Tennis, padel and pickleball players who train alone want a partner that feeds them varied balls. They carry it from the car, set it on the court, fill it by hand and run it from a phone. We need a portable battery ball launcher that sees the player through a camera and varies speed, height, direction, topspin and backspin.

We sell online only. The launcher travels by parcel and must arrive working. A tired battery must be the owner's own job with a screwdriver, not a return. It works outdoors, among felt dust and on damp courts, in sunlight, and may meet a short shower.

The shop price is €900, which leaves about €300 for parts and assembly. The maker assembles in house and buys from the usual trade suppliers: casting, forging, sheet metal, extrusion, machining, plastics and rubber moulding, blow moulding, sintering, wire and tube work, painting and circuit boards.

| Need | Target or limit |
|---|---|
| Volume | 10,000 a year |
| Balls | tennis and padel about 66 mm, 58 g; pickleball about 74 mm, hard plastic |
| Balls carried | 100 tennis balls, heaped |
| Ball speed | at least 90 km/h |
| Launch angle | 5° below level to 45° above |
| Aim to each side | at least 25° |
| Feed | down to one ball every 2 s |
| Running time | 2 h a charge |
| Battery | under 100 Wh, the limit for simple parcel carriage |
| Packed size | 380 × 440 × 500 mm high |
| Mass without balls | 9 kg at most |
| Delivery | no damage from parcel drops in its carton |
| Weather | outdoor use, short shower |

The designer's answer:

**What a shot and a parcel do to it**

- At 100 km/h (27.8 m/s) a 58 g ball takes 1.6 N s, half from each wheel.
- I estimate 300 N of squeeze between the wheels, still to be tested.
- A full hopper adds 57 N. The turning body and its balls weigh about 13 kg.
- For a parcel drop I assume 50 g inside the carton.

**Decisions**

1. **Two wheels, one above the other.** Different wheel speeds then give topspin or backspin. Side-by-side wheels would give sidespin instead. The wheels are 90 mm across and 44 mm wide. At 6,500 rpm the rim runs at π × 0.09 × 6,500/60 = 30.6 m/s. Each has its own outer-rotor motor, so there is no belt to gather felt.

2. **Only the lower wheel swings.** It hangs on a 140 mm arm that pivots on the upper wheel's axis at zero lift. Tilting the whole launcher would spill the heap. Tilting both wheels about the ball would move the upper one 70 × sin 45° = 50 mm back, into a falling pickleball that passes only about 14 mm behind it. The arm swings from -10° to 54°. A pickleball needs all of it: with a 70 mm gap, 45° takes (90 + 70) × sin 45°/140 = sin 54°, and an arm stopped at 50° would leave about 42°.

3. **The upper wheel slides to set the gap.** With the arm straight down the gap runs from 46 to 86 mm. A fixed 50 mm gap suits tennis but would crush a 74 mm pickleball by 24 mm. A Tr8x2 screw moves the carriage on two 8 mm rods. Its lead angle is about 5°, and even without friction 300 N gives 300 × 0.002/(2 × π) = 0.1 N m against the motor's 0.42 N m, so it holds a shot without a brake. The drive gives 250 N and lifts about 0.7 kg, or 7 N.

4. **A worm and rubber take the blow on the arm.** Each shot gives the arm 0.058 × 27.8/2 × 0.14 = 0.11 N m s. Four polyurethane buffers between arm and gear sector should limit this to about 17 N m, an estimate to be tested. Through the 6:1 sector that is 2.8 N m, against 7 N m for the worm gearbox; a bare 0.42 N m stepper would slip. Lifting the arm needs at most 1 kg × 9.81 × 0.14 = 1.4 N m, and the drive gives 2.8 N m.

5. **The pitch shaft runs in two 6804 bearings 46 mm apart.** The wheel's middle overhangs the nearer one by 66.5 mm, so that bearing sees 300 × 112.5/46 = 730 N. The die-cast arm is 30 × 6 mm at its weakest section. With a 37 mm offset it bends at 300 × 37/180 = 62 MPa, which A380 bears: its fatigue strength is about 140 MPa.

6. **The whole body turns on a low base.** If only the mechanism turned, the ball would leave 165 mm ahead of the axis and need a slot 87 + 2 × 165 × tan 25° = 241 mm wide. With the body turning, 87 mm is enough. The cost target rules out a slewing ring: a 40 mm bore ball bearing centres the body, and four acetal rollers at 122 mm radius carry it. Starting 13 kg × 0.12² = 0.19 kg m² to 60°/s in 0.5 s takes 0.4 N m. Friction on the rollers' 4 mm pins takes about 0.2 × 128 N × 2/7 × 0.122 m = 0.9 N m. The 6.2:1 drive gives 1.6 N m.

7. **A four-pocket rotor feeds by gravity.** Its 78 mm pockets take every ball. At 60°/s one drops every 1.5 s. Dragging the full heap needs about 57 × 0.4 × 0.064 = 1.5 N m, which is the gearmotor's rating; a jam may draw 3 N m. A spring-wire fork holds back the next ball. The hinged chute follows the arm through a spiral slot in the bracket.

8. **The hopper folds into the lid.** Panels with moulded hinge bars join by clip-on links, so there are no hinge pins to buy. The end walls are hinged 266 mm apart and fold toward each other, so two equal ones can be at most 133 mm long; I make them 120 mm.

9. **The frame is a bent 3 mm aluminium plate, doubled at the pitch joint by the lift mount.** It carries both wheels, the pitch drive and the main board. Steel of that thickness would weigh nearly three times as much. A peg under the bowl steadies its top through a rubber bush.

10. **The battery is six lithium-ion cells in series, 21.6 V × 4.5 Ah = 97 Wh.** It slides out behind one side cover with four screws.

**Making the pieces at 10,000 a year**

- ASA mouldings, for sunlight: shells, panels, rim with bowl, covers, button, side and lid flaps. Shell walls are 2.4 mm, with draft and rounded inside corners.
- PC mouldings: other hopper panels, camera window, light guide. The gear guard is die-cut PC sheet.
- Acetal mouldings, for sliding and spring: yaw gear, pitch sector, rollers, chute halves, links.
- PA6-GF30 mouldings, for stiffness: base, deck, screw housing, saddles. The base's bearing seat is turned and the screw housing's is bored.
- PC-ABS mouldings: rotor and both hoods.
- TPU mouldings: strips, rear feet, and treads moulded onto their hubs. Each finished wheel is then balanced to G6.3 by drilling into a ring on its hub.
- A380 die castings: arm, carriage, wheel hubs, pitch cover. Holes and bores are machined afterwards.
- Turned aluminium: two bearing housings and the pitch shaft.
- Stamped 5052: bracket and lift mount, then bent; yaw cover and separator clamp, flat.
- Sintered steel: two pinions and the rotor hub, which need no gear cutting or broaching.
- Sawn and ground hardened shaft: guide rods. Stainless rod and wire: agitator and separator.
- FR4 boards, machine placed: main, two wheel drivers, button and base.

Bought: motors, gearboxes, bearings, lead screw, sensors, stereo camera, battery, switch, socket, magnets, buffers, grommets and screws.

**Leads that must move**

The base lead passes through the hollow yaw spigot. The upper motor's lead has a loop for the lift; the lower one follows the arm to its pivot. Grommets line the bracket's cable openings, and a guard keeps leads out of the pitch gears. There are no hoses.

**Assembly and service**

1. Fit feet, rollers, yaw gear and board to the base.
2. Fit bearing, housing, motor and pinion to the deck; lower it on and close the yaw cover.
3. Add wheel drivers, bracket, sensors, lift drive and pitch drive.
4. Add the arm with wheel and chute, then the follower, carriage, screw and top housing.
5. Fit the main board and hoods.
6. Lower the right shell with both panels and the rim over the frame. Plug in through the open left side, then close the left shell.
7. Fit battery, covers, strips and hopper.
8. Raise the arm, bed its wheel in foam and pack.

The right cover gives access to the battery, the left one to the main board.

**Check against the brief**

- Volume: moulds, dies and press tools suit 10,000 a year; the assembly time has to be worked out.
- Balls: met on size; pockets are 78 mm and the chute 79 mm wide.
- 100 balls: missed, by up to 30 if none heap. About 0.10 m² × 0.165 m = 17 litres lies between the rim and the top of the upper end flaps, or some 70 balls at 0.25 litre each. The rest must heap. The walls must rise by up to 30 × 0.25 litre/0.10 m² = 75 mm; how they then fold has to be worked out.
- 90 km/h: to be tested, and likely missed on a nearly empty battery. At 18 V the motors cannot pass 320 × 18 = 5,760 rpm, a rim speed of 98 km/h before slip. The ball also slows the wheels: I estimate that each acts like 0.16 kg at its rim, which leaves 98 × 0.32/(0.32 + 0.058) = 83 km/h. Faster-wound motors or heavier hub rims must make up for it.
- Launch angle: met for tennis and padel, -10° to 50°. Pickleball gets about -9° to 45°, with nothing to spare: its 70 mm gap is to be tested, and a wider one needs more arm travel. For the smaller balls the controller stops the arm at 50°; at 54° they would strike the top of the slot.
- Side aim: met, 30° each way.
- Feed: to be tested. The rotor turns by one pocket in 1.5 s, but a full heap takes nearly all its rated torque; if it stalls, it needs a stronger gearmotor.
- Running time: to be tested; 97 Wh/45 W gives 2.2 h on an estimated load.
- Battery: met, 97 Wh; the owner undoes four screws and a plug to change it.
- Packed size: met, 334 × 388 × 454 mm over strips, rear feet and hinge saddles.
- Mass: met as drawn; the design figure is 7 kg, and I estimate 7.8 kg. Hoods, higher walls and any heavier hub rims have to be worked out within the 1.2 kg left.
- Parcel drops: to be tested. Left free, the arm would put 50 × 1.4/6 = 12 N m on the 7 N m worm gearbox at 50 g. So it travels raised, with its wheel bedded in foam in the slot, and the foam has to carry it. The yaw has stops but no brake.
- Weather: to be tested. Ball bearings are sealed and the base drained, but slot and hopper are open.
- Phone and camera: radio and camera are provided; their software isn't shown and has to be tested.
- Cost: not costed; it must be priced against the €300 before release. The rollers, clip-on hinges, bent-plate frame and sintered pinions serve it.

Open hazard: the slot has no guard, so a hand can reach the wheels. Each wheel must get a hood open only along the balls' paths, and both must brake unless the camera sees the player out on the court and nobody near the slot; how near has to be worked out from the braking time. The hoods' openings have to be worked out over the arm's swing and the carriage's travel, within the 14 mm that a pickleball leaves behind the upper wheel. The camera cannot see a hand that reaches round from behind, so the hoods must keep fingers out or a sensor at the slot must brake the wheels. Warnings beside the slot and on the rear panel, not in the model yet, only add to that. A ball lying dead in the chute at a high angle is cleared by dipping the arm.

**Bare wheels and a short hopper: not ready to ship**

The model that follows has neither the wheels' hoods and braking by camera nor the higher hopper walls; only the main switch brakes the wheels. Both hold up its release; the wheels' protection also holds up any trial with players.

design.py (build123d, millimetres) builds the pieces and their assembly, and ends with product, the parts list, where each made piece names the folder of its shop programs. Its other words: bodies: what moves as one, the first standing still; joins: how the copies of a body hold; joints: a tree, each at 0 in the pose drawn; stops: copies that meet at the end of a range; couples: gears, screws, belts and cables; cables: drawn only; order: each copy with the way it comes from, and how far; show: about six seconds of the product at work; limbs: a latch, tab or flap that bends as part of its piece; carries: the load of its use; yearly: how many are made in a year; spec: the ratings, loads, sizes and flows of such a product; drives: what moves each axis; tools: tool points with their payload; unit: two parts of one bought reducer or screw. Part 1 of 4:

FILE: design.py
"""Portable ball launcher for tennis, padel and pickleball. The slot faces -y; the body turns about z."""
import functools
import math

from build123d import *


# ---- Plastics and their screws
WALL = 2.4
CORNER = WALL / 2  # radius in the mouldings' inside corners; round the outside it is a wall more
RIB_ROOT = WALL / 4
SEAM_GAP, GATE_GAP = 0.3, 0.8  # the wider seam, at a gated edge, clears a vestige of 0.5
PILOT, BOSS, SCREW_HOLE = 2.4, 6.4, 3.4  # for 2.9 thread-forming screws
M3_HOLE, M4_HOLE, M5_HOLE = 3.4, 4.5, 5.5
INSERT_HOLE = 4.9  # for M4 heat-set inserts
TIGHT, PLASTIC_TIGHT, BONDED = 0.02, 0.05, 0.02  # a bearing's seat: under size in metal (N7) and in plastics; its play if it is bonded
SEAT_STOCK = 0.3  # what is cut off a moulded seat
MAGNET, LONG_MAGNET = (6, 2), 6

# ---- Skin: height, fall of the section to the rear, half width, front, back, fullness in front and behind
CREASE = (116, 0.12, 163, -185, 190, 3.3, 4.4)
SKIRT = [(-12, 0, 142, -158, 159, 3.1, 4.4), (14, 0, 149, -166, 168, 3.1, 4.4), CREASE]
TRUNK = [
    CREASE,
    (200, 0.07, 141, -163, 156, 3.3, 4.2),
    (285, 0.01, 131, -157, 138, 3.2, 4.0),  # waist
    (335, 0, 140, -165, 155, 3.2, 4.2),
    (372, 0, 149, -171, 180, 3.3, 4.5),  # shoulder
    (400, 0, 145, -166, 181, 3.5, 4.6),
    (420, 0, 131, -145, 168, 3.8, 4.7),
    (440, 0, 108, -113, 145, 3.8, 4.7),
]
CREASE_R = 3  # on the inside
HEM, TOP = 14, 420  # lower and upper edge of the shell
FRONT_SEAM = [(-20, 98), (140, 98), (200, 99), (290, 100), (340, 103), (370, 108), (390, 115), (405, 121), (420, 127), (450, 139)]  # z, x
REAR_SEAM = [(-20, 116), (40, 132), (100, 139), (160, 126), (230, 105), (300, 101), (370, 112), (450, 112)]
SEAM_PEGS_Z, SEAM_PEGS_IN = (62, 250, 372), {-1: 14, 1: 18}  # heights; under the skin in front and behind
SEAM_PEG, SEAM_PEG_OUT, SEAM_EYES = 6, 7, (6.2, 7.2, 7.2)  # across, proud of its shoulder
BAND, BAND_HIGH = 11, 0.6  # along the front edge of the side shells
RIM_POSTS, RIM_TAB_Z = ((118, -68), (118, 64)), 408  # the rim stands on four ledges
GATE_TAB = (14, 166, 411)  # it hangs from the rim's rear edge and takes the gate out of sight: width, outer face, lower end
RIM_SCREW_X, RIM_SCREWS_AT = 124, (-27, 27)  # under the upper strips, from their middle
GRIP_Z, GRIP_W, GRIP_H, GRIP_FLOOR, GRIP_BAR, GRIP_DRAFT = 369, 110, 32, 140, 169, 3.6  # carrying grip in the rear shoulder
SLOT_X, SLOT_Z, SLOT_W, SLOT_H, SLOT_R, SLOT_BACK = 26, 209.5, 87, 280, 41, -145
CAMERA_Z, CAMERA_W, CAMERA_END, CAMERA_SMILE, CAMERA_FLOOR = 387, 160, 34, 8, -150
LENS_X, LENS_Y, CAMERA_SCREW_X = 52, -160, 20
KEY_Y, KEY_Z, KEY_W, KEY_H, KEY_FLOOR = -3, 391, 104, 31, 133  # button panel
BUTTON_AT, BUTTON_D, KEY_SCREWS_AT = -37, 20, (-16, 44)
LIGHTS, LIGHT_D = [(11 * k, 1) for k in range(4)], 2.8
COVER_Y, COVER_Z, COVER_W, COVER_H, COVER_R, COVER_FLOOR, COVER_DRAFT = 13, 103, 164, 143, 26, 137.4, 1.5
COVER_SCREWS = [(u, v) for u in (-67, 67) for v in (-58, 58)]
STRIP_W, STRIP_PEG = 15, 55
STRIP_BEVEL = 5  # at the ends
UPPER_STRIP = dict(y=13, z=364, length=172, floor=139, high=15, slant=0)
LOWER_STRIP = dict(y=11, z=108, length=156, floor=155, high=12, slant=-8)
HEM_SCREWS_Y, HEM_SCREW_Z, HEM_SCREW_FLOOR, HEM_BOSS_X = (-118, 132), 30, 131, 121
HEEL_X, HEEL_Z, HEEL_D, HEEL_FLOOR, HEEL_HIGH = 103, 108, 56, 162, 41  # rubber feet on the back
SWITCH_Z, SWITCH_FLOOR, SWITCH_X, JACK_X = 170, 156, -16, 20

# ---- Hopper
HOPPER_Y = 21
PLATE, BAR, LINK_PITCH, LONG_LINK, SHORT_LINK = 2, 4, 10, 48, 32
LINK_CRANK = 35  # a link's angle to the flap that carries it
HOOK_LIP, HOOK_TONGUE, HOOK_WALL = 0.4, 12, 1.05  # a short link clicks onto its facet's bar
SIDE_X, SIDE_Z, SIDE_LEAN, SIDE_HALF, SIDE_LONG = 118, 428.2, 26.5, 116, 212
END_Y, END_Z, END_LEAN, END_HALF, END_LONG, END_TAPER = 133, 422.2, 35, 105, 120, 30
UPPER_LEAN, UPPER_LONG, UPPER_HALVES = -4, 58, (40, 74)
TOES_AT = (-33, 28.6)  # folded, each upper flap's toes pass through notches in the other
SIDE_LINKS_AT, END_LINKS_AT = (54, 143), (45, 95)
END_HINGE, SADDLE_W, SADDLE_SCREW, SADDLE_FOOT = 55, 9, 7.5, 4
FACET_TOP, FACET_TIP, FACET_KNEE = 196, (-121, 127), 122
FLAP_HINGES = (12, 24)  # how far up the right and the left flap their hinges lie, so that the left one shuts flat on the right one
SIDE_HINGES = (60, 35)  # from the middle; the left flap's stand between its folded facets
CATCH_X, CATCH = 7, (12, 3)  # two magnets keep the lid shut
FENCE = (108, 2.2, 9.5)  # the rib behind an open flap's foot

# ---- Feeder
BOWL_Y, BOWL_R, BOWL_FLOOR, BOWL_LIP = 12, 104, 335, 397
FUNNEL = (110, -98, 140, 5)  # its mouth: half width, front, back, fullness
POCKET_D, POCKET_R, ROTOR_R, ROTOR_FOOT, ROTOR_Z = 78, 64, 88, 361, 400  # as tall as a ball: the next one rides with its middle 21 over the separator
ROTOR_ROOF = 2
TOWER_TOP, FEED_BOLTS, FEED_SHAFT, FEED_MOTOR = 382, 22, 18, (28, 62)
ROTOR_HUB, FLAT_FROM = (12, 13.8, 1), 4  # hexagon: across flats, long, corner radius; where the flat of the shaft begins
AGITATOR_Z, AGITATOR_ASIDE, AGITATOR_LONG, AGITATOR_SEAT = 404.5, 5, 66, 4.1  # it passes beside the rotor's screw and ends short of the pockets
WIRE, SEPARATOR_R, SEPARATOR_Z, SEPARATOR_LEG, SEPARATOR_BEND, SEPARATOR_EYE = 3.5, 122, 409.7, 80, 160, 8
SEPARATOR_SEAT, SEPARATOR_SCREWS = (-14.7, 12, 30), [(-11, 0), (0, 0)]  # from the eye's middle: front, back, width
BALL_SENSOR_X, BALL_SENSOR_Z, BALL_SENSOR_SCREW = 114, 394, 28  # it looks in at a ball's shoulder: 66 and 74 differ there by 9 in range
PEG_AT, PEG_D, PEG_LONG, PEG_WALL = (-78, -35), 14, 12.6, 2  # under the bowl; it steadies the top of the frame
FRAME_BUSH, FRAME_SWAY = (PEG_D, 28, 6), 3.5  # the peg stands in rubber, in which the frame recoils so far

# ---- Yaw joint
BASE_R, BASE_Z, BASE_WALL = 136, 4, 2.5
ROLLER_R, ROLLER_D, ROLLER_W = 122, 14, 8
DECK_Z, DECK_TOP, DECK_BOSS_Z = 24, 26.5, 36
YAW_BEARING = (40, 52, 7)  # 6808
YAW_TEETH, PINION_TEETH, SECTOR_TEETH = 124, 20, 120
YAW_PINION, PITCH_MODULE = (1, 5, 4.5), 1.5  # module, shaft, and that over the flat
YAW_MOTOR_ANGLE, YAW_RANGE = 233, 30
GEAR_TOP, GEAR_BOLTS, SPIGOT_BOLTS, YAW_BOLTS, YAW_HOUSING_D = 18.5, 90, 29, 63, 72
YAW_ZERO, YAW_STOP_R = (66, -66), 100
BASE_BOARD_AT, BASE_BOARD, BASE_BOARD_HOLES, BASE_BOARD_Z = (70, 66), (44, 24), ((-17, 0), (17, 0)), 15
NEMA, NEMA_BOLTS, NEMA_PILOT, NEMA_SHAFT, STEPPER_LONG, SERVO_LONG = 42.3, 31, 22, 17, 38, 48  # NEMA 17
MOTOR_SOCKET, ENCODER_SOCKET = 32, 43  # behind the face
PINION_FROM, PINION_HUB, PINION_FACE = 2.5, 5.5, 8
WORM_BOX, WORM_NOSE, WORM_MOTOR, WORM_PILOT, WORM_SHAFT = (58, 40, 43), 20, 44, 16, (8, 7)  # the pitch gearmotor; its shaft, and that over the flat
WORM_HOLES, WORM_SOCKETS = [(u, v) for u in (11, -29) for v in (-14, 14)], (-66, -77)
DRAIN = 6
DECK_DRAINS = [(-97, 26), (17, -98), (91, -42), (-62, 124), (70, 124), (-64, -111), (78, -108)]

# ---- Pitch joint and wheels; the lengths along the axis are values of x
PIVOT_Y, PIVOT_Z, PITCH, PITCH_RANGE = -26, 234, 15, (-10, 54)  # a pickleball's wide gap needs 54 for a launch at 45
OVERTRAVEL = (8, 4)  # the spiral groove runs on past the range: further than the sector's teeth and its buffers let the arm go
WHEEL_D, WHEEL_W, HUB_D, WHEEL_GAP = 90, 44, 80, 50
ARM = WHEEL_D + WHEEL_GAP
MOTOR_X, MOTOR_D, MOTOR_LONG, MOTOR_BOLTS, BELL_BOLTS = -8, 50, 38, 30, 24
WEB, BALANCE_LAND = 3.5, (27, 32, 2)  # radii and height
BRACKET_X, SHEET = -90, 3
PITCH_BEARING = (20, 32, 7)  # 6804
HOUSING_END, HOUSING_BOLTS, ARM_X, ARM_ROOT, ARM_T, ARM_BOLTS = -37, 50, -28, 9, 6, 28
SECTOR_X, SECTOR_WEB, SECTOR_FACE, SECTOR_R, SECTOR_BOLTS, COVER_T = -95, 3, 7.5, 43, 12, 4
PITCH_MOTOR_ANGLE, SECTOR_SPAN, SECTOR_LAND, PITCH_MAGNET = -15, (-48, 30), 6, (39, -36)  # angles from straight down, rearward
# A shot gives the arm 0.11 N m s. The worm locks, and four buffers between sector and arm take the blow: 3 degrees and 17 N m, 180 N on a tooth.
BUFFER, BUFFER_CIRCLE = (5, 16, 6.5), 60
DOWEL, DOWEL_HOLE, SECTOR_SCREWS_AT, SECTOR_DOWELS_AT = (4, 12), 4.06, (0, 180), (80, 280)  # uneven, so that the cover goes on one way only
CHUTE_R, CHUTE_END, CHUTE_RUN = 131, 84, 80  # the floor round the pivot; where its straight begins, and how long that is
RAMP_R, RAMP_FROM, CHUTE_LIP = 81, 62, 12  # a tighter bend at the outlet throws the ball into the nip; 70 stay free under the lowered wheel
CHUTE_HIGH = 70  # the walls keep their height to the inlet, where the falling ball lands
CHUTE_NOTCH = (47, 54, 47, 64)  # in the left wall: where on the straight it begins and is deepest; the wall's height there and at the inlet
CHUTE_HINGE, FOLLOWER, CHUTE_TILT = (135, 36), (108, 104), 0.12  # radius, angle from the arm; degrees a degree of pitch
SMALL_BEARING = (4, 13, 5)  # 624
FOLLOWER_FLANGE, FOLLOWER_PLAY = (15, 1), 1  # F624: its flange lies behind the bracket and a rib of its post in front, so that it stays in the groove
FOLLOWER_RIB = (19, 3.2)  # across the groove: long and thick, at its root
FOOT_SCREWS = [(-73, y) for y in (-96, -8, 100)]

# ---- Lift: the front rod stands behind the slot
ROD_X, ROD_Y, ROD_D, ROD_LONG, SCREW_Y = -58, 56, 8, 160, 29  # y from the pivot
SHELF_Z, LIFT_RANGE, LEAD = 159, (-4, 36), 2
BRIDGE_Z, BRIDGE_T = 28, 4
BUSHING, BUSHING_POST = (8, 16, 25), 74  # a plain linear bearing at each end of a post
ROD_LEAD = (0.4, 1.5)  # lead-in at a rod's ends
NUT_BOLTS, NUT_FLANGE, LIFT_MAGNET = 16, 3.5, (-76.5, -40)
SCREW_BEARING, SCREW_LONG, COUPLING, COLLAR = (8, 22, 7), 150, (18, 24), (18, 9)  # 608
MOUNT_SCREWS = [(PIVOT_Y + u, 177) for u in (-50, 0, 50)]
CROWN_SCREWS = [(-103, PIVOT_Y + u) for u in (-42, 42)]
CROWN_Z = SHELF_Z + ROD_LONG
SCREW_BEARING_Z = CROWN_Z - 2

# ---- Electrics
BOARD = 1.6
MAIN_BOARD_AT, MAIN_BOARD, STANDOFF = (14, 78), (184, 68), 10
MAIN_BOARD_HOLES = [(-87, 29), (0, 29), (87, 21), (-87, -26), (0, -26), (87, -26)]
DRIVER_AT, DRIVER_BOARD = ((-28, 89), (38, 89)), (64, 68)
DRIVER_HOLES = [(u, v) for u in (-27.5, 27.5) for v in (-29.5, 29.5)]
MAIN_PLUGS = {
    "camera": (76, 27), "buttons": (58, 27), "ball": (42, 27), "low": (30, 27), "high": (20, 27), "pitch zero": (10, 27), "feed": (-13, 27), "lift encoder": (-28, 27),
    "lift": (-44, 27), "chute": (-59, 27), "switch": (-74, 27), "charge": (-85, 15), "battery": (-85, -1), "upper": (-68, -26), "lower": (-43, -26),
    "pitch": (85, 9.5), "yaw": (85, -4.5), "yaw zero": (85, -16.5), "base": (73, -27), "pitch encoder": (3, 13),
}
DRIVER_PLUGS = {"supply": (0, 27), "motor": (2.9, -27)}
DRIVER_HOOD, DRIVER_HOOD_ROOF, THIN_WALL = (-62, 70.6, 53, 128), (70, 66), 1.6  # inside: left, right, front, back; its height in front and behind
DRIVER_HOOD_SCREWS = [(-40, 46), (-34, 135), (44, 135)]
KEY_BOARD, KEY_PLUG, BASE_PLUG = (100, 24), (14, -5), (0, -8)
PACK, PACK_X, PACK_Z = (72, 84, 48), 76, 40
HOOD_SCREWS = [(x, COVER_Y + v) for x in (88, 114) for v in (-51, 51)]
SENSORS = {"low": (PIVOT_Y - 40, 251), "high": (PIVOT_Y - 40, 291), "pitch": (PIVOT_Y - 2, 195), "chute": (44, 298)}  # y, z on the main bracket
GROMMET, GROMMETS = (48, 22), [(-94, 76, 90), (72, 131, 0), (-14, 287, 0)]  # y, z, angle
GUARD, GUARD_Y, GUARD_Z, GUARD_SPAN, GUARD_STANDOFF = (146, 40, 1), -34, 140, 132, 18
CLIP_BORE, CLIP_HIGH, PACK_SOCKET = 6.1, 4.1, (28, 5)

# ---- Sizes that follow from the above
sin, cos, tan = (lambda a, f=f: f(math.radians(a)) for f in (math.sin, math.cos, math.tan))


def polar(r, angle):
    return r * cos(angle), r * sin(angle)


def hanging(r, angle):
    """A place in the plane of the wheels: the angle runs from straight down toward the rear."""
    return polar(r, angle - 90)


def ring_of(d, count, first=45):
    return [polar(d / 2, first + 360 * k / count) for k in range(count)]


NEMA_HOLES = [(u * NEMA_BOLTS / 2, v * NEMA_BOLTS / 2) for u in (-1, 1) for v in (-1, 1)]
YAW_MOTOR = polar((YAW_TEETH + PINION_TEETH) / 2, YAW_MOTOR_ANGLE)
PITCH_MOTOR = tuple(p + q for p, q in zip((PIVOT_Y, PIVOT_Z), hanging(PITCH_MODULE * (SECTOR_TEETH + PINION_TEETH) / 2, PITCH_MOTOR_ANGLE)))
DROP_ANGLE = math.degrees(math.acos(SLOT_X / POCKET_R))
BRACKET_FACE = BRACKET_X + SHEET
BRIDGE_TOP = BRIDGE_Z + BRIDGE_T
DOUBLER_FACE = BRACKET_FACE + SHEET
SHAFT_END = SECTOR_X - SECTOR_FACE
POST_TOP = PIVOT_Z + BRIDGE_TOP
FEED_FACE = TOWER_TOP - WALL
ROLLER_Z = DECK_Z - ROLLER_D / 2
YAW_BEARING_TOP = DECK_TOP + YAW_BEARING[2]
MAIN_BOARD_X = BRACKET_FACE - STANDOFF
CUT, KEEP = Mode.SUBTRACT, Mode.INTERSECT


# ================================================================ Planes, sketches and features
def level(z, x=0, y=0):
    return Plane((x, y, z), x_dir=(1, 0, 0), z_dir=(0, 0, 1))


def facing(point, way):
    """A plane that looks along way, with its second axis upright where it can be."""
    way = Vector(way).normalized()
    return Plane(point, x_dir=(1, 0, 0) if abs(way.Z) > 0.99 else Vector(0, 0, 1).cross(way), z_dir=way)


def oblong(w, h, r=0, at=(0, 0), angle=0):
    with BuildSketch() as sketch:
        with Locations(Location(at, angle)):
            if r >= min(w, h) / 2:
                Circle(w / 2) if w == h else SlotOverall(max(w, h), min(w, h), rotation=90 * (h > w))
            else:
                RectangleRounded(w, h, r) if r else Rectangle(w, h)
    return sketch.sketch.face()


def outline(points, r=0):
    """A polygon with corners of radius r; a third number gives a corner a radius of its own."""
    flat = [tuple(p[:2]) for p in points]
    turn = sum(a[0] * b[1] - a[1] * b[0] for a, b in zip(flat, flat[1:] + flat[:1]))
    with BuildSketch() as sketch:
        Polygon(*(flat if turn > 0 else flat[::-1]), align=None)
        for p in points:
            if radius := p[2] if len(p) > 2 else r:
                fillet(sketch.vertices().sort_by_distance((*p[:2], 0))[0], radius)
    return sketch.sketch.face()


def prism(profile, plane, height, draft=0):
    """The profile drawn out from the plane, up or down, narrowing by the draft."""
    solid = Solid.extrude_taper(profile, (0, 0, abs(height)), draft) if draft else Solid.extrude(profile, (0, 0, abs(height)))
    return plane.location * (solid if height > 0 else solid.mirror(Plane.XY))


def pad(profile, plane, height, draft=0, mode=Mode.ADD):
    add(prism(profile, plane, height, draft), mode=mode)


def posts(plane, points, d, height, draft=0, mode=Mode.ADD):
    """Round bosses, or holes, of diameter d at the plane."""
    tip, made = d - 2 * abs(height) * tan(draft), []
    for p in points:
        foot = Plane(plane.from_local_coords(tuple(p)), x_dir=plane.x_dir, z_dir=plane.z_dir * math.copysign(1, height))
        made.append(Solid.make_cone(d / 2, tip / 2, abs(height), foot) if draft else Solid.make_cylinder(d / 2, abs(height), foot))
    add(made, mode=mode)


def holes(plane, points, d, depth):
    posts(plane, points, d, depth, mode=CUT)


def pilots(plane, points, depth):
    posts(plane, points, PILOT, depth, 0.6, CUT)


def turned(profile, plane=Plane.XY, mode=Mode.ADD, r=0):
    """A section of (radius, height) turned about the plane's normal."""
    revolve(plane.location * Plane.XZ.location * outline(profile, r), Axis(plane.origin, plane.z_dir), mode=mode)


def rib(plane, a, b, height, thick=1.8, draft=1):
    a, b = Vector(a), Vector(b)
    pad(oblong((b - a).length, thick, at=tuple((a + b) / 2)[:2], angle=math.degrees(math.atan2(b.Y - a.Y, b.X - a.X))), plane, height, draft)


def round_end(solid, way, r):
    """The solid with a radius round the face that lies furthest along way."""
    return solid.fillet(r, solid.faces().sort_by(Axis((0, 0, 0), way))[-1].edges())


def well(plane, w, h, r, grow=0.0, draft=2, reach=50, foot=0):
    """A recess that opens from its floor along the plane's normal, with the radius foot round that floor; grown by a wall, it is the recess seen from behind."""
    more = 2 * (grow + reach * tan(draft))
    room = prism(oblong(w + more, h + more, r + more / 2), plane.offset(reach), -reach - grow, draft)
    return round_end(room, -plane.z_dir, foot + grow) if foot else room


def gear_teeth(teeth, numbers, first=0.0, backlash=0.12, module=1):
    """Involute flanks at 20 degrees: for each tooth, the points of its two flanks from root to tip and back."""
    pitch = module * teeth / 2
    base, root, tip = pitch * cos(20), pitch - 1.25 * module, pitch + module
    roll = lambda r: math.tan(a := math.acos(min(base / r, 1))) - a
    half = lambda r: math.degrees((math.pi / 2 - backlash / module) / teeth + roll(pitch) - roll(r))
    return [[[polar(r, first + 360 * k / teeth + side * half(r)) for r in (root, pitch, tip)[::-side]] for side in (-1, 1)] for k in numbers]


def toothed(flanks, closing=()):
    edges, last = [], flanks[0][0][0]
    for flank in (flank for tooth in flanks for flank in tooth):
        if last != flank[0]:
            edges.append(Edge.make_line(last, flank[0]))
        edges.append(Edge.make_three_point_arc(*flank))
        last = flank[-1]
    rest = [last, *closing, flanks[0][0][0]]
    return Face(Wire(edges + [Edge.make_line(p, q) for p, q in zip(rest, rest[1:])]))


def flatted(d, over_flat):
    """The section of a shaft with a flat toward +x."""
    with BuildSketch() as sketch:
        Circle(d / 2)
        with Locations((over_flat, 0)):
            Rectangle(d, d, mode=CUT)
    return sketch.sketch.face()


def hexagon(flats, r=0):
    return outline([polar(flats / 2 / cos(30), 60 * k) for k in range(6)], r)


def mirrored(shape):
    with BuildPart() as part:
        add(shape.mirror(Plane.YZ))
    return part.part


# ================================================================ Skin
def row_at(rows, s):
    """A row between the given ones, on the curves that a bent lath takes through them."""
    steps = [b[0] - a[0] for a, b in zip(rows, rows[1:])]
    k = max(0, min(len(steps) - 1, sum(row[0] <= s for row in rows) - 1))
    t, found = (s - rows[k][0]) / steps[k], []
    for column in list(zip(*rows))[1:]:
        rates = [(b - a) / h for a, b, h in zip(column, column[1:], steps)]
        bends = [0.0] * len(rows)
        for _ in range(12):
            for i in range(1, len(steps)):
                bends[i] = (6 * (rates[i] - rates[i - 1]) - steps[i - 1] * bends[i - 1] - steps[i] * bends[i + 1]) / (2 * (steps[i - 1] + steps[i]))
            bends[0], bends[-1] = (bends[1], bends[-2]) if len(rows) == 3 else (0, 0)
        found.append(column[k] * (1 - t) + column[k + 1] * t - steps[k] ** 2 * t * (1 - t) * (bends[k] * (2 - t) + bends[k + 1] * (1 + t)) / 6)
    return found


@functools.cache
def skin_row(h, below):
    return row_at(SKIRT if below else TRUNK, h)


def round_the(half, front, back, n, angle):
    """A point of a full oval: n is 2 for an ellipse, and more for a squarer one."""
    k = (abs(cos(angle)) ** n + abs(sin(angle)) ** n) ** (-1 / n)
    return half * k * cos(angle), (front + back) / 2 + (back - front) / 2 * k * sin(angle)


def skin_point(h, angle, inset, below):
    def point(h, angle):
        fall, half, front, back, n_front, n_back = skin_row(h, below)
        x, y = round_the(half, front, back, n_back if sin(angle) > 0 else n_front, angle)
        return Vector(x, y, h - fall * y)

    normal = (point(h, angle + 0.5) - point(h, angle - 0.5)).cross(point(h + 1, angle) - point(h - 1, angle)).normalized()
    return point(h, angle) - normal * inset


def skin_y(x, z, way):
    """Where the skin lies at x and z, in front (way -1) or behind (way 1)."""
    y = 150 * way
    for _ in range(12):
        h = z + skin_row(z, z < CREASE[0])[0] * y
        _, half, front, back, *fullness = skin_row(h, h < CREASE[0])
        n = fullness[way > 0]
        y = (front + back) / 2 + way * (back - front) / 2 * (1 - abs(x / half) ** n) ** (1 / n)
    return y


AROUND = [90 + 9 * k for k in range(40)]


def closed_curve(points):
    return Wire([Edge.make_spline(points, periodic=True, parameters=list(range(len(points) + 1)))])


@functools.cache
def skin(inset=0.0):
    """The body as one solid, a little longer than the shell at both ends."""
    skirt = [[skin_point(h, a, inset, True) for a in AROUND] for h in range(-12, 117, 8)]
    trunk = [[skin_point(h, a, inset, False) for a in AROUND] for h in (116, 142, 168, 194, 220, 246, 272, 298, 323, 346, 369, 392, 410, 426, 440)]
    skirt[-1] = trunk[0] = [(p + q) / 2 for p, q in zip(skirt[-1], trunk[0])]
    skirt[0], trunk[-1] = ([Vector(p.X, p.Y, ring[10].Z) for p in ring] for ring in (skirt[0], trunk[-1]))
    sides = [Shell.make_loft([closed_curve(ring) for ring in rings]).face() for rings in (skirt, trunk)]
    return Solid(Shell([*sides, Face(closed_curve(skirt[0])), Face(closed_curve(trunk[-1]))]))


def plan(z, inset):
    """The skin's level outline at the hem or at the top, made smaller."""
    _, half, front, back, *fullness = skin_row(z, z < CREASE[0])
    return Face(closed_curve([(*round_the(half - inset, front + inset, back - inset, fullness[sin(a) > 0], a), 0) for a in AROUND]))


def between_seams(way, grow=0.0, past=0):
    """All that lies between the two front seams (way -1) or the two rear seams (way 1)."""
    rows = REAR_SEAM if way > 0 else FRONT_SEAM
    sides = [[Vector(side * (row_at(rows, z)[0] + grow), -way * past, z) for z in range(rows[0][0], rows[-1][0] + 1, 10)] for side in (-1, 1)]
    edges = [Edge.make_spline(points) for points in sides] + [Edge.make_line(sides[0][k], sides[1][k]) for k in (0, -1)]
    return Solid.extrude(Face(Wire(edges)), (0, way * 260, 0))


def room_inside(backs):
    """The room inside the wall, less the backs of recesses and the tabs; its rounded edges give the wall's inside corners."""
    with BuildPart() as room:
        add(skin(WALL))
        fillet(room.edges().filter_by(lambda edge: edge.is_closed).sort_by(Axis.Z)[1], CREASE_R)
        add(backs, mode=CUT)
        fillet(room.edges(Select.NEW), CORNER)
    return room.part


def wall_in(zone, backs=()):
    """The part of the shell's wall that lies in the zone, with what stands on its back."""
    with BuildPart() as wall:
        add(skin())
        add(zone, mode=KEEP)
        add(room_inside(backs) if backs else skin(WALL), mode=CUT)
    return wall.part


def shell_zone(way):
    """The room of the front panel (-1), the right shell (0) or the rear panel (1)."""
    with BuildPart() as zone:
        pad(oblong(500, 500, at=(0 if way else 250, 0)), level(HEM), TOP - HEM)
        if way:
            add(between_seams(way, -SEAM_GAP / 2), mode=KEEP)
        else:
            add([between_seams(w, SEAM_GAP / 2) for w in (-1, 1)], mode=CUT)
            pad(oblong(200, 190, at=(200, COVER_Y)), level(HEM), RIM_TAB_Z + 4 - HEM)  # recesses and ledges reach further in than the seams
        pad(plan(TOP, 1.6), level(TOP - 5), 10, mode=CUT)
    return zone.part


def seam_seat(way, z):
    """Where a panel's tab meets the shoulder of the right shell's peg."""
    x = row_at(REAR_SEAM if way > 0 else FRONT_SEAM, z)[0] - 2.5
    return Vector(x, round(skin_y(x, z, way) - way * SEAM_PEGS_IN[way]), z)


def wall_tab(seat, toward_wall, across, wide=16):
    """A tab from the wall; seat is on its face, 8 from its end."""
    way, across = Vector(toward_wall), Vector(across)
    grow = 2 * 40 * tan(0.6)
    return prism(oblong(WALL + grow, wide + grow, (CORNER + grow) / 2), Plane(Vector(seat) - across * WALL / 2, x_dir=across, z_dir=way).offset(40), -48, 0.6)


def seam_tabs(way):
    seats = [seam_seat(way, z) for z in SEAM_PEGS_Z]
    return [wall_tab((side * p.X, p.Y, p.Z), (0, way, 0), (side, 0, 0)) for p in seats for side in (-1, 1)]


def seam_eyes(way, side, reach=1):
    """Closed holes in a panel's tabs, for the pegs of a side shell."""
    seats, wide = [seam_seat(way, z) for z in SEAM_PEGS_Z], SEAM_EYES[0]
    return [prism(oblong(wide, tall, wide), on_side(side * (p.X - WALL - 1), p.Y, p.Z), side * (WALL + 1 + reach)) for p, tall in zip(seats, SEAM_EYES)]


def on_side(x, y, z, slant=0):
    return Plane((x, y, z), x_dir=(0, cos(slant), sin(slant)), z_dir=(1, 0, 0))


def strip_plane(strip):
    return on_side(strip["floor"], strip["y"], strip["z"], strip["slant"])


SLOT_PLANE = facing((SLOT_X, SLOT_BACK, SLOT_Z), (0, -1, 0))
CAMERA_PLANE = facing((0, CAMERA_FLOOR, CAMERA_Z), (0, -1, 0))
SWITCH_PLANE = facing((0, SWITCH_FLOOR, SWITCH_Z), (0, 1, 0))
HEEL_PLANES = [facing((side * HEEL_X, HEEL_FLOOR, HEEL_Z), (0, 1, 0)) for side in (-1, 1)]
COVER_PLANE = on_side(COVER_FLOOR, COVER_Y, COVER_Z)
KEY_PLANE = on_side(KEY_FLOOR, KEY_Y, KEY_Z)
GRIP_PLANE = facing((0, GRIP_FLOOR, GRIP_Z), (0, 1, 0))
RIM_SCREWS = [on_side(RIM_SCREW_X, UPPER_STRIP["y"] + u, UPPER_STRIP["z"]) for u in RIM_SCREWS_AT]
STRIP_PEGS = [(-STRIP_PEG, 0), (0, 0), (STRIP_PEG, 0)]
HEEL_PEGS = [(-13, 0), (13, 0)]
CAMERA_SCREWS = [(-CAMERA_SCREW_X, 0), (CAMERA_SCREW_X, 0)]
LENSES = [(-LENS_X, 0), (LENS_X, 0)]
KEY_SCREWS = [(u, 0) for u in KEY_SCREWS_AT]


def camera_well(grow=0.0):
    def smile(more):
        x, r = (CAMERA_W - CAMERA_END) / 2, CAMERA_END / 2 + more
        turn = 2 * math.degrees(math.atan(CAMERA_SMILE / x))
        chin = [(side * (x + r * sin(turn)), -r * cos(turn)) for side in (-1, 1)]
        return Wire([
            Edge.make_line((x, r), (-x, r)), Edge.make_three_point_arc((-x, r), (-x - r, 0), chin[0]),
            Edge.make_three_point_arc(chin[0], (0, -r - CAMERA_SMILE), chin[1]), Edge.make_three_point_arc(chin[1], (x + r, 0), (x, r)),
        ])

    return round_end(Solid.make_loft([CAMERA_PLANE.offset(h) * smile(grow + h * tan(2)) for h in (-grow, 40)], ruled=True), -CAMERA_PLANE.z_dir, CORNER + grow)


def cover_well(grow=0.0):
    return well(COVER_PLANE, COVER_W, COVER_H, COVER_R, grow, COVER_DRAFT, foot=CORNER)


def key_well(grow=0.0):
    return well(KEY_PLANE, KEY_W, KEY_H, KEY_H / 2, grow, foot=CORNER)


def strip_well(strip, grow=0.0):
    return well(strip_plane(strip), strip["length"] + 0.4, STRIP_W + 0.4, 4.2, grow, foot=CORNER)


def front_wells(grow=0.0):
    return [well(SLOT_PLANE.offset(grow), SLOT_W, SLOT_H, SLOT_R, grow, 2.5), camera_well(grow)]


def grip_well(grow=0.0):
    """Open at the top behind a bar, round which the fingers curl."""
    ceiling, back = GRIP_Z + GRIP_H / 2 + (GRIP_BAR - GRIP_FLOOR) * tan(GRIP_DRAFT), GRIP_FLOOR - 10
    opening = outline([(GRIP_BAR, ceiling - 0.1), (back, ceiling - (GRIP_BAR - back) * tan(6)), (back, ceiling + 10), (GRIP_BAR, ceiling + 10)])
    with BuildPart() as room:
        add(well(GRIP_PLANE, GRIP_W, GRIP_H, 10, grow, GRIP_DRAFT, foot=CORNER))
        pad(opening, on_side(-GRIP_W, 0, 0), 2 * GRIP_W, mode=CUT)
    return room.part


def rear_wells(grow=0.0):
    return [grip_well(grow), well(SWITCH_PLANE, 76, 30, 8, grow, foot=CORNER), *(well(plane, HEEL_D + 0.4, HEEL_D + 0.4, HEEL_D, grow, foot=CORNER) for plane in HEEL_PLANES)]


def inlay_wells(keyed, grow=0.0):
    return [cover_well(grow), strip_well(UPPER_STRIP, grow), *[key_well(grow)] * keyed]


def screw_wells(grow=0.0):
    hem = [well(on_side(HEM_SCREW_FLOOR, y, HEM_SCREW_Z), 11, 11, 6, grow) for y in HEM_SCREWS_Y]
    return hem + [well(plane.offset(WALL), 6.4, 6.4, 4, grow, 1) for plane in RIM_SCREWS]  # under the strip


def side_wells(keyed, grow=0.0):
    return inlay_wells(keyed, grow) + screw_wells(grow)


def cover_wells(grow=0.0):
    cups = [well(COVER_PLANE.shift_origin(COVER_PLANE.from_local_coords(p)).offset(2), 6, 6, 4, grow * 2 / WALL, 1) for p in COVER_SCREWS]
    return [strip_well(LOWER_STRIP, grow), *cups]


def lens_wells(grow=0.0):
    return [Solid.make_cone(6.5 + 1.4 * grow, 22 + 1.4 * grow, 16, facing((x, LENS_Y, CAMERA_Z), (0, -1, 0))) for x, _ in LENSES]


def behind_skin(features):
    """Ribs, bosses and the backs of small recesses end in the middle of the wall."""
    with BuildPart() as part:
        add(features)
        add(skin(WALL / 2), mode=KEEP)
    return part.part


# ================================================================ Shell
def make_front_panel():
    with BuildPart() as part:
        add(wall_in(shell_zone(-1), front_wells(WALL) + seam_tabs(-1)))
        add(front_wells() + seam_eyes(-1, -1) + seam_eyes(-1, 1), mode=CUT)
        holes(CAMERA_PLANE.offset(1), LENSES, 14, -5)
        holes(CAMERA_PLANE.offset(1), CAMERA_SCREWS, SCREW_HOLE, -5)
    return part.part


def make_rear_panel():
    with BuildPart() as part:
        add(wall_in(shell_zone(1), rear_wells(WALL) + seam_tabs(1)))
        add(rear_wells() + seam_eyes(1, -1) + seam_eyes(1, 1), mode=CUT)
        with BuildPart(mode=CUT):
            pad(oblong(19.1, 12.8, at=(-SWITCH_X, 0)), SWITCH_PLANE.offset(1), -5)  # snap-in rocker switch, 19 x 13
            posts(SWITCH_PLANE.offset(1), [(-JACK_X, 0)], 8.2, -5)
            for plane in HEEL_PLANES:
                posts(plane.offset(1), HEEL_PEGS, 5, -5)
    return part.part


@functools.cache
def front_band():
    with BuildPart() as band:
        add(between_seams(-1, BAND))
        add(between_seams(-1, SEAM_GAP), mode=CUT)
        pad(oblong(200, 200, at=(150, -100)), level(HEM + 1), TOP - HEM - 7, mode=KEEP)
        add(skin(-BAND_HIGH), mode=KEEP)
        add(skin(WALL / 2), mode=CUT)
    return band.part


@functools.cache
def side_shell(keyed):
    with BuildPart() as inside:
        for way in (-1, 1):
            for z in SEAM_PEGS_Z:
                seat = facing(seam_seat(way, z), (1, 0, 0))
                posts(seat.offset(1.5 - SEAM_PEG_OUT), [(0, 0)], SEAM_PEG - 0.1, 50, -0.6)
                posts(seat.offset(1.5 - SEAM_PEG_OUT), [(0, 0)], SEAM_PEG - 0.1, -1.5, 30)  # lead-in
                pad(oblong(20, 2.2, at=(way * 10, 0)), seat.offset(44), -41, 0.55)
                pad(oblong(10, 2.2), seat.offset(44), -43.8, 0.55)  # shoulder
        for x, y in RIM_POSTS:
            for side in (-1, 1):  # gussets under the ledges
                gusset = [outline([(x + 5, RIM_TAB_Z - 1), (x + 38, RIM_TAB_Z - 1), (x + 38, RIM_TAB_Z - 30)])]
                add(prism(gusset[0], facing((0, y + side * 6.2 + 1.5, 0), (0, -1, 0)), 3) & prism(oblong(2.2, 90), on_side(x + 39, y + side * 6.2, RIM_TAB_Z), -36, 0.7))
        posts(COVER_PLANE.offset(-1), COVER_SCREWS, BOSS + 0.3, -9, 1)
        posts(on_side(HEM_SCREW_FLOOR - 1, 0, HEM_SCREW_Z), [(y, 0) for y in HEM_SCREWS_Y], 10, HEM_BOSS_X - HEM_SCREW_FLOOR + 1, 1)
    ledges = [wall_tab((x, y, RIM_TAB_Z), (1, 0, 0), (0, 0, 1)) for x, y in RIM_POSTS]
    with BuildPart() as part:
        add(wall_in(shell_zone(0), inlay_wells(keyed, WALL) + ledges))
        add(front_band())
        add(behind_skin(screw_wells(WALL) + list(inside.solids())))
        add(side_wells(keyed), mode=CUT)
        with BuildPart(mode=CUT):
            pad(oblong(118, 128, 8), COVER_PLANE.offset(1), -5)  # the battery passes here
            posts(COVER_PLANE.offset(1), COVER_SCREWS, PILOT, -12, 0.6)
            posts(strip_plane(UPPER_STRIP).offset(1), STRIP_PEGS, 5, -5)
            posts(on_side(HEM_SCREW_FLOOR + 1, 0, HEM_SCREW_Z), [(y, 0) for y in HEM_SCREWS_Y], M5_HOLE + 0.3, -12, 0.7)
            for way in (-1, 1):
                for z in SEAM_PEGS_Z:
                    posts(facing(seam_seat(way, z), (1, 0, 0)).offset(-SEAM_PEG_OUT), [(0, 0)], PILOT + 0.2, 16, 0.6)
            for plane in RIM_SCREWS:
                posts(plane, [(0, 0)], SCREW_HOLE, WALL)
            if not keyed:  # notches for the left flap's saddle seats
                for place in SIDE_SADDLES[2:]:
                    pad(oblong(SADDLE_W + 3, 10), on_side(SIDE_X, place.position.Y, TOP - WALL + 4.7), 25)
            if keyed:
                pad(oblong(24, 19, 3, at=(BUTTON_AT + 2, 0)), KEY_PLANE.offset(1), -5)
                pad(oblong(46, 19, 3, at=(14, 0)), KEY_PLANE.offset(1), -5)
                posts(KEY_PLANE.offset(1), KEY_SCREWS, SCREW_HOLE, -5)
    return part.part


def make_right_shell():
    return side_shell(True)


def make_left_shell():
    return mirrored(side_shell(False))


@functools.cache
def side_cover(for_battery):
    with BuildPart() as stops:  # they hold the battery in
        for y in (-24, 24):
            pad(oblong(2, 30, at=(COVER_Y + y, PACK_Z + PACK[2] / 2)), on_side(PACK_X + PACK[0] + 20.2, 0, 0), -20, 0.8)
    with BuildPart() as part:
        add(wall_in(cover_well(-SEAM_GAP)))
        pad(oblong(COVER_W, 20, at=(0, GATE_GAP - COVER_H / 2 - 10)), COVER_PLANE, 40, COVER_DRAFT, CUT)  # the gate's flat along the lower edge
        add(behind_skin(cover_wells(WALL) + list(stops.solids()) * for_battery))
        add(cover_wells(), mode=CUT)
        holes(COVER_PLANE, COVER_SCREWS, SCREW_HOLE, 3)
        holes(strip_plane(LOWER_STRIP).offset(1), STRIP_PEGS, 5, -5)
    return part.part


def make_right_cover():
    return side_cover(True)


def make_left_cover():
    return mirrored(side_cover(False))


def make_camera_window():
    with BuildPart() as bosses:
        posts(CAMERA_PLANE, CAMERA_SCREWS, BOSS - 0.4, 25, -0.7)
    with BuildPart() as part:
        add(wall_in(camera_well(-SEAM_GAP), lens_wells(2)))
        chin = CAMERA_END / 2 + CAMERA_SMILE - GATE_GAP
        pad(oblong(CAMERA_W, 20, at=(0, -chin - 10)), CAMERA_PLANE, 40, 2, CUT)  # the gate's flat at the lowest point
        add(behind_skin(list(bosses.solids())))
        add(lens_wells(), mode=CUT)
        pilots(CAMERA_PLANE, CAMERA_SCREWS, 13)
    return part.part


def make_button_panel():
    with BuildPart() as inside:
        posts(KEY_PLANE, KEY_SCREWS, BOSS - 0.4, 20, -0.7)
        posts(KEY_PLANE.offset(6), [(BUTTON_AT, 0)], BUTTON_D + 3.4, 14, -0.7)
    with BuildPart() as part:
        add(wall_in(key_well(-GATE_GAP)))
        add(behind_skin(list(inside.solids())))
        pilots(KEY_PLANE, KEY_SCREWS, 10.5)
        posts(KEY_PLANE, [(BUTTON_AT, 0)], BUTTON_D + 0.8, 20, 0.7, CUT)
        holes(KEY_PLANE, LIGHTS, LIGHT_D, 20)
    return part.part


GUIDE_BAR = (38, 4.6, 1.6)
GUIDE_MIDDLE = ((LIGHTS[0][0] + LIGHTS[-1][0]) / 2, LIGHTS[0][1])


def make_light_guide():
    """Four clear pins on a bar, from the board's lights to the panel; two feet stand on the board."""
    long, wide, thick = GUIDE_BAR
    with BuildPart() as part:
        pad(oblong(long, wide, wide, at=GUIDE_MIDDLE), level(0), thick)
        posts(level(thick), LIGHTS, 3.8, 10.2, 1)
        posts(level(thick + 10.2), LIGHTS, LIGHT_D - 0.3, 2.6, 1)
        posts(level(0), LIGHTS, 3.8, -1, 1)
        posts(level(0), [((a[0] + b[0]) / 2, a[1]) for a, b in (LIGHTS[:2], LIGHTS[2:])], 3, -WALL, 1)
    return part.part


BUTTON_PLAY, BUTTON_STOP = 0.4, 0.8  # outward and inward


def make_button():
    """A cap with a skirt behind the panel; its stem stands on the key switch, and the skirt lands on the shell under a hard push."""
    r = BUTTON_D / 2
    with BuildPart() as part:
        turned([(0, 0.7), (1.5, 0.7), (1.7, 12), (r - 1.8, 12), (r - 1.6, 4.1), (r, 4.1), (r + 0.1, BUTTON_STOP), (r + 1.5, BUTTON_STOP), (r + 1.4, 6 - BUTTON_PLAY), (r, 6 - BUTTON_PLAY), (r - 0.2, 13.8, 1), (0, 13.8)])
    return part.part


def barbed_pegs(points, root, stem=2.55):
    """Pegs that are pushed through holes of 5 in a wall and spread behind it."""
    for x, y in points:
        turned([(0, root), (stem + root / 80, root), (stem, 0.5), (2.5, 0), (2.5, -WALL), (3.1, -WALL), (1.8, -WALL - 3), (0, -WALL - 3)], level(0, x, y))


def lime_strip(strip):
    with BuildPart() as part:
        pad(oblong(strip["length"], STRIP_W, 4), Plane.XY, strip["high"], 4)
        fillet(part.edges().group_by(Axis.Z)[-1], 1.8)
        fillet(part.edges().group_by(Axis.Z)[0], CORNER)  # as the corner of its recess
        for side in (-1, 1):
            end, high = side * strip["length"] / 2, strip["high"]
            pad(outline([(end, high - STRIP_BEVEL), (end, high), (end - side * STRIP_BEVEL, high)]), Plane.XZ.offset(-STRIP_W), 2 * STRIP_W, mode=CUT)
        pad(oblong(strip["length"] - 6, STRIP_W - 5.6, 2), Plane.XY, strip["high"] - 3.5, 3, CUT)
        barbed_pegs(STRIP_PEGS, strip["high"] - 3)
    return part.part


def make_upper_strip():
    return lime_strip(UPPER_STRIP)


def make_lower_strip():
    return lime_strip(LOWER_STRIP)


def make_rear_foot():
    r = HEEL_D / 2
    with BuildPart() as part:
        turned([(r - 4, 0), (r, 0, CORNER), (r - 1.5, HEEL_HIGH, 14), (0, HEEL_HIGH), (0, HEEL_HIGH - 4), (r - 5.5, HEEL_HIGH - 4, 10)])
        barbed_pegs(HEEL_PEGS, HEEL_HIGH - 3, 3.1)
    return part.part


# ================================================================ Hopper
ABOUT_HOPPER = [Location(), Pos(0, 2 * HOPPER_Y, 0) * Rot(0, 0, 180)]  # front and right; rear and left
SIDE_PLANE = Plane((SIDE_X, HOPPER_Y, SIDE_Z), x_dir=(0, 1, 0), z_dir=(cos(SIDE_LEAN), 0, -sin(SIDE_LEAN)))
END_PLANE = Plane((0, HOPPER_Y - END_Y, END_Z), x_dir=(1, 0, 0), z_dir=(0, -cos(END_LEAN), -sin(END_LEAN)))
END_EDGE = END_PLANE.y_dir * cos(END_TAPER) - END_PLANE.x_dir * sin(END_TAPER)
TOP_BAR = END_PLANE.from_local_coords((0, END_LONG))
UPPER_PLANE = Plane(TOP_BAR + (END_PLANE.y_dir * cos(LINK_CRANK) - END_PLANE.z_dir * sin(LINK_CRANK)) * LINK_PITCH, x_dir=(1, 0, 0), z_dir=(0, -cos(UPPER_LEAN), -sin(UPPER_LEAN)))
SIDE_BAR, END_BAR = SIDE_PLANE.from_local_coords((-SIDE_HALF, 0)), END_PLANE.from_local_coords((END_HALF, 0))
FACET_NORMAL = SIDE_PLANE.y_dir.cross(END_EDGE).normalized()
FACET_PLANE = Plane(SIDE_BAR - (SIDE_PLANE.x_dir * cos(LINK_CRANK) + SIDE_PLANE.z_dir * sin(LINK_CRANK)) * LINK_PITCH, x_dir=SIDE_PLANE.y_dir.cross(FACET_NORMAL), z_dir=FACET_NORMAL)
FACET_STEP = (FACET_PLANE.origin - END_BAR).dot(FACET_NORMAL)
FACET_BAR = END_BAR + FACET_NORMAL * FACET_STEP + END_EDGE.cross(FACET_NORMAL) * math.sqrt(LINK_PITCH**2 - FACET_STEP**2)


def across(p):
    return Vector(-p.X, p.Y, p.Z)


def beside(p):
    return Vector(p.X, 2 * HOPPER_Y - p.Y, p.Z)


def link_place(a, b, along):
    """A link from the bar at a to the bar at b, with its back to the outside."""
    out = (b - a).cross(along).normalized()
    return Plane((a + b) / 2, x_dir=b - a, z_dir=out if out.dot(a - Vector(0, HOPPER_Y, a.Z + 100)) > 0 else -out).location


UP_SIDE = SIDE_PLANE.y_dir
SIDE_LINKS = [link_place(flip(SIDE_BAR + UP_SIDE * s), flip(FACET_PLANE.origin + UP_SIDE * s), UP_SIDE) for flip in (Vector, beside) for s in SIDE_LINKS_AT]
END_LINKS = [link_place(flip(END_BAR + END_EDGE * s), flip(FACET_BAR + END_EDGE * s), flip(END_EDGE)) for flip in (Vector, across) for s in END_LINKS_AT]
TOP_LINK = link_place(TOP_BAR, UPPER_PLANE.origin, Vector(1, 0, 0))
LEFT_FACET = Plane(across(FACET_PLANE.origin), x_dir=-across(FACET_PLANE.x_dir), z_dir=across(FACET_NORMAL))
FLAP_AXES = [turn * Pos(SIDE_PLANE.from_local_coords((0, up))) for turn, up in zip(ABOUT_HOPPER, FLAP_HINGES)]
SIDE_SADDLES = [axis * Pos(0, side * half, 0) for axis, half in zip(FLAP_AXES, SIDE_HINGES) for side in (-1, 1)]

END_SADDLES = [turn * Pos(side * END_HINGE, HOPPER_Y - END_Y, END_Z) * Rot(0, 0, -90) for turn in ABOUT_HOPPER for side in (-1, 1)]
CATCH_AT = [(0, up + abs(axis.position.X - CATCH_X)) for axis, up in zip(FLAP_AXES, FLAP_HINGES)]
CATCH_HIGH = (CATCH[1], FLAP_AXES[1].position.Z - FLAP_AXES[0].position.Z - PLATE)  # the left flap's boss lies on the right flap when they are shut
SADDLE_SOLE, TALL_SOLE = TOP - END_Z, TOP - FLAP_AXES[0].position.Z


def panel(points):
    pad(outline(points, 2), level(-PLATE / 2), PLATE)


def hinge_bar(middle, angle, length, slot):
    """A round bar in a panel's edge, with a slot on its left for the link or saddle that grips it."""
    place = Location(tuple(middle)[:2], angle)
    pad(place * oblong(length + 0.6, slot + 3, 1, at=(0, (slot - 3) / 2)), level(-PLATE), 2 * PLATE, mode=CUT)
    add(place * Solid.make_cylinder(BAR / 2, length + 5, Plane((-length / 2 - 2.5, 0, 0), x_dir=(0, 1, 0), z_dir=(1, 0, 0))))


def heels(places, lean, drop):
    """Ribs on a flap's outer face that stand on the rim when it is open."""
    lying = lambda out, up: (out * sin(lean) + up * cos(lean), out * cos(lean) - up * sin(lean))
    toe, ankle = lying(9, -drop), lying(1, -drop)
    for x in places:
        side = prism(outline([toe, ankle, (ankle[0], 0), (toe[0] + 22, 0)]), on_side(x - 2, 0, 0), 4)
        add(side & prism(oblong(2.4, 80, at=(x, 0)), level(0), 14, 1.5))


def side_flap(k):
    """Open, its foot bears on the rim's fence, under the hinge."""
    edge, up, inside = SIDE_HALF + 1, FLAP_HINGES[k], level(-PLATE / 2)
    with BuildPart() as part:
        panel([(-edge, -1), (edge, -1), (edge, SIDE_LONG, 6), (-edge, SIDE_LONG, 6)])
        add([prism(oblong(1.8, SIDE_LONG - 24, at=(13 * k, SIDE_LONG / 2 + 8)), inside, -0.7, 20) for k in range(-8, 9)])
        for side in (-1, 1):
            pad(oblong(SADDLE_W + 0.8, up + 1.2, 0.5, at=(side * SIDE_HINGES[k], (up - 4.8) / 2)), level(-PLATE), 2 * PLATE, mode=CUT)
            hinge_bar((side * SIDE_HINGES[k], up), 0, SADDLE_W, 15.5)
            for s in SIDE_LINKS_AT:
                hinge_bar((side * SIDE_HALF, s), 90 * side, LONG_LINK, 5)
        tip = inside.offset(-CATCH_HIGH[k])  # the magnet's seat
        posts(tip, [CATCH_AT[k]], CATCH[0] + 3, CATCH_HIGH[k], -1)
        posts(tip, [CATCH_AT[k]], CATCH[0] + 0.3, CATCH[1], 1, CUT)
        posts(tip, [CATCH_AT[k]], CATCH[0] - 1, CATCH_HIGH[k], 1, CUT)
    return part.part


def make_side_flap():
    return side_flap(0)


def make_lid_flap():
    return side_flap(1)


def make_end_flap():
    half = lambda s: END_HALF + 1 / cos(END_TAPER) - s * tan(END_TAPER)
    with BuildPart() as part:
        panel([(-half(12) - 2, -1), (half(12) + 2, -1), (half(12), 12), (half(END_LONG + 1), END_LONG + 1), (-half(END_LONG + 1), END_LONG + 1), (-half(12), 12)])
        hinge_bar((0, END_LONG), 180, LONG_LINK, 7)
        for side in (-1, 1):
            hinge_bar((side * END_HINGE, 0), 0, SADDLE_W, 15.5)
            for s in END_LINKS_AT:
                hinge_bar((side * (END_HALF - s * sin(END_TAPER)), s * cos(END_TAPER)), side * (90 + END_TAPER), SHORT_LINK, 8)
        heels([side * (END_HINGE - 12) for side in (-1, 1)], END_LEAN, END_Z - TOP)
    return part.part


def make_upper_flap():
    low, high = UPPER_HALVES
    with BuildPart() as part:
        panel([(-low, -1), (low, -1), (high, UPPER_LONG), (-high, UPPER_LONG)])
        hinge_bar((0, 0), 0, LONG_LINK, 9.5)
        for x in TOES_AT:  # they bear on the end flap's edge when it is open
            pad(oblong(3.4, 20, 1.2, at=(x, -2)), level(0.75), PLATE)
            pad(oblong(4.2, 7, 0.8, at=(-x, 0)), level(-PLATE), 2 * PLATE, mode=CUT)
    return part.part


@functools.cache
def make_right_facet():
    on_edge = lambda s, out=0: tuple(FACET_PLANE.to_local_coords(FACET_BAR + END_EDGE * s - END_EDGE.cross(FACET_NORMAL) * out))[:2]
    slant = math.degrees(math.atan2(on_edge(0)[1] - on_edge(1)[1], on_edge(0)[0] - on_edge(1)[0]))
    with BuildPart() as part:
        panel([(1, 6), (1, FACET_TOP, 3), FACET_TIP, on_edge(FACET_KNEE, 1), on_edge(20, 1)])
        for s in SIDE_LINKS_AT:
            hinge_bar((0, s), 90, LONG_LINK, 9.5)
        for s in END_LINKS_AT:
            hinge_bar(on_edge(s), slant, SHORT_LINK, 9.5)
    return part.part


def make_left_facet():
    return mirrored(make_right_facet())


def link_section(bore=BAR - 0.2, mouth=None):
    """Two sprung jaws on one back. The first grips a bar of 4; so does the second, unless it is given a bore and a mouth of its own."""
    jaws, r, lip = [(-LINK_PITCH / 2, 0), (LINK_PITCH / 2, 0)], BAR / 2 + 1.45, BAR / 2 - 0.25
    grip = [(lip, 0), (-lip, 0), (-lip, -1.2), (-2.2, -2), (2.2, -2), (lip, -1.2)]
    with BuildSketch() as section:
        with Locations(*jaws):
            Circle(r)
        Rectangle(LINK_PITCH, r, align=(Align.CENTER, Align.MIN))
        Rectangle(LINK_PITCH - 2 * r, r - 1.5, align=(Align.CENTER, Align.MIN), mode=CUT)
        for jaw, d, opening in zip(jaws, (BAR - 0.2, bore), (grip, mouth or grip)):
            with Locations(jaw):
                Circle(d / 2, mode=CUT)
                Polygon(*opening, align=None, mode=CUT)
        with Locations((0, -4)):
            Rectangle(20, 4, mode=CUT)
    return section.face()


def make_long_link():
    with BuildPart() as part:
        pad(link_section(), Plane.XZ.offset(-LONG_LINK / 2), LONG_LINK)
    return part.part


def make_short_link():
    """It swings on the end flap. Its second jaw carries the pull of the walls; in the middle, a sprung lip clicks behind the facet's bar with about 20 N."""
    r, cheek = BAR / 2 + 0.02, (SHORT_LINK - HOOK_TONGUE) / 2
    mouth = [(r - HOOK_LIP, 0), (-r + 0.05, 0.3), (-r - 0.3, -2), (r + 0.1, -2), (r - HOOK_LIP, -1.3)]  # its inner side follows the swing
    with BuildPart() as part:
        pad(link_section(2 * r, mouth), Plane.XZ.offset(-SHORT_LINK / 2), SHORT_LINK)
        for side in (-1, 1):  # beside the lip the jaw is open; slits free the lip
            pad(oblong(r + 0.03, cheek + 1, at=((LINK_PITCH + r + 0.03) / 2, side * (HOOK_TONGUE + cheek + 1) / 2)), level(0), -BAR, mode=CUT)
            pad(oblong(5, 1.2, at=(LINK_PITCH / 2 + 3, side * (HOOK_TONGUE / 2 + 0.6))), level(-BAR), 2 * BAR, mode=CUT)
        with BuildSketch(Plane.XZ):  # the lip is thinner than the jaw
            with Locations((LINK_PITCH / 2 + 0.5, 0)):
                Rectangle(BAR, 2 * BAR, align=(Align.MIN, Align.CENTER))
            with Locations((LINK_PITCH / 2, 0)):
                Circle(r + HOOK_WALL, mode=CUT)
        extrude(amount=HOOK_TONGUE / 2 + 0.5, both=True, mode=CUT)
    return part.part


def saddle(sole):
    r = BAR / 2 + 0.15
    spread = (r - sole) * tan(0.7)
    with BuildPart() as part:
        pad(outline([(-14, sole), (r + 2.1 + spread, sole), (r + 1.9, r + 2, 3.8), (-r - 1.9, r + 2, 2), (-r - 2 - spread, sole + SADDLE_FOOT), (-13.9, sole + SADDLE_FOOT)]), Plane.XZ.offset(-6), 12)
        pad(oblong(40, SADDLE_W), level(sole), 6 - sole, 0.6, KEEP)
        pad(outline([(-r - spread, sole - 1), (r + spread, sole - 1), (r, r, r - 0.05), (-r, r, r - 0.05)]), Plane.XZ.offset(-6), 12, mode=CUT)
        holes(level(sole), [(-SADDLE_SCREW, 0)], SCREW_HOLE, SADDLE_FOOT)
    return part.part


def make_hinge_saddle():
    return saddle(SADDLE_SOLE)


def make_tall_saddle():
    """It stands over two cheeks of the rim, which carry the bar."""
    return saddle(TALL_SOLE)


# ================================================================ Top rim and feeder
BOWL = level(0, 0, BOWL_Y)
DROP_HOLE = polar(POCKET_R, DROP_ANGLE)
SEPARATOR_PLACE = Pos(0, BOWL_Y, SEPARATOR_Z) * Rot(0, 0, DROP_ANGLE) * Pos(SEPARATOR_R, 0, 0)
SADDLE_SEATS = [place * Pos(-SADDLE_SCREW, 0, sole) for places, sole in ((SIDE_SADDLES, TALL_SOLE), (END_SADDLES, SADDLE_SOLE)) for place in places]


BALL_WINDOW = on_side(BALL_SENSOR_X, BOWL_Y, BALL_SENSOR_Z)
BALL_SENSOR_SEAT = [(0, -BALL_SENSOR_SCREW)]
RIM_BOSSES = [facing((side * RIM_SCREW_X, plane.origin.Y, plane.origin.Z), (side, 0, 0)) for side in (1, -1) for plane in RIM_SCREWS]


def bowl_room(lid, grow=0.0):
    """The bowl with its funnel and the seat for the separator, under a block of the outline lid; grown by a wall, the same seen from below."""
    floor, tower, knee, top = BOWL_FLOOR - grow, TOWER_TOP - grow, BOWL_LIP - 0.4 * grow, TOP - grow
    lip, (front, back, wide), seat = BOWL_R + 1.6 + grow, SEPARATOR_SEAT, Plane(SEPARATOR_PLACE)
    half, mouth_front, mouth_back, fullness = FUNNEL
    mouth = closed_curve([(*round_the(half + 0.7 * grow, mouth_front - 0.7 * grow, mouth_back + 0.5 * grow, fullness, a), top) for a in AROUND])
    axis = BOWL.rotated((0, 0, AROUND[0]))
    with BuildPart() as room:
        turned([(0, tower), (18.2 - grow, tower, CORNER + WALL - grow), (19.4 - grow, floor, CORNER + grow), (BOWL_R + grow, floor, 4 + grow), (lip, knee), (0, knee)], axis)
        add(Solid.make_loft([Wire.make_circle(lip, axis.offset(knee)), mouth], ruled=True))
        pad(lid, level(top), 60)
        rings = room.edges().filter_by_position(Axis.Z, knee - 0.1, top + 0.1).filter_by(lambda edge: edge.is_closed).sort_by(SortBy.LENGTH)
        fillet(rings[:2], CORNER + WALL - grow)
        pad(oblong(40 - 2 * grow, wide + 2 - 2 * grow, 4 - grow, at=(front + 20, 0)), seat.offset(-grow), -20, -2, CUT)
        add(well(Plane(SEPARATOR_PLACE * Pos(back - 15, 0, 0)), 30, wide - 4, 8, grow, reach=20))
    return room.part
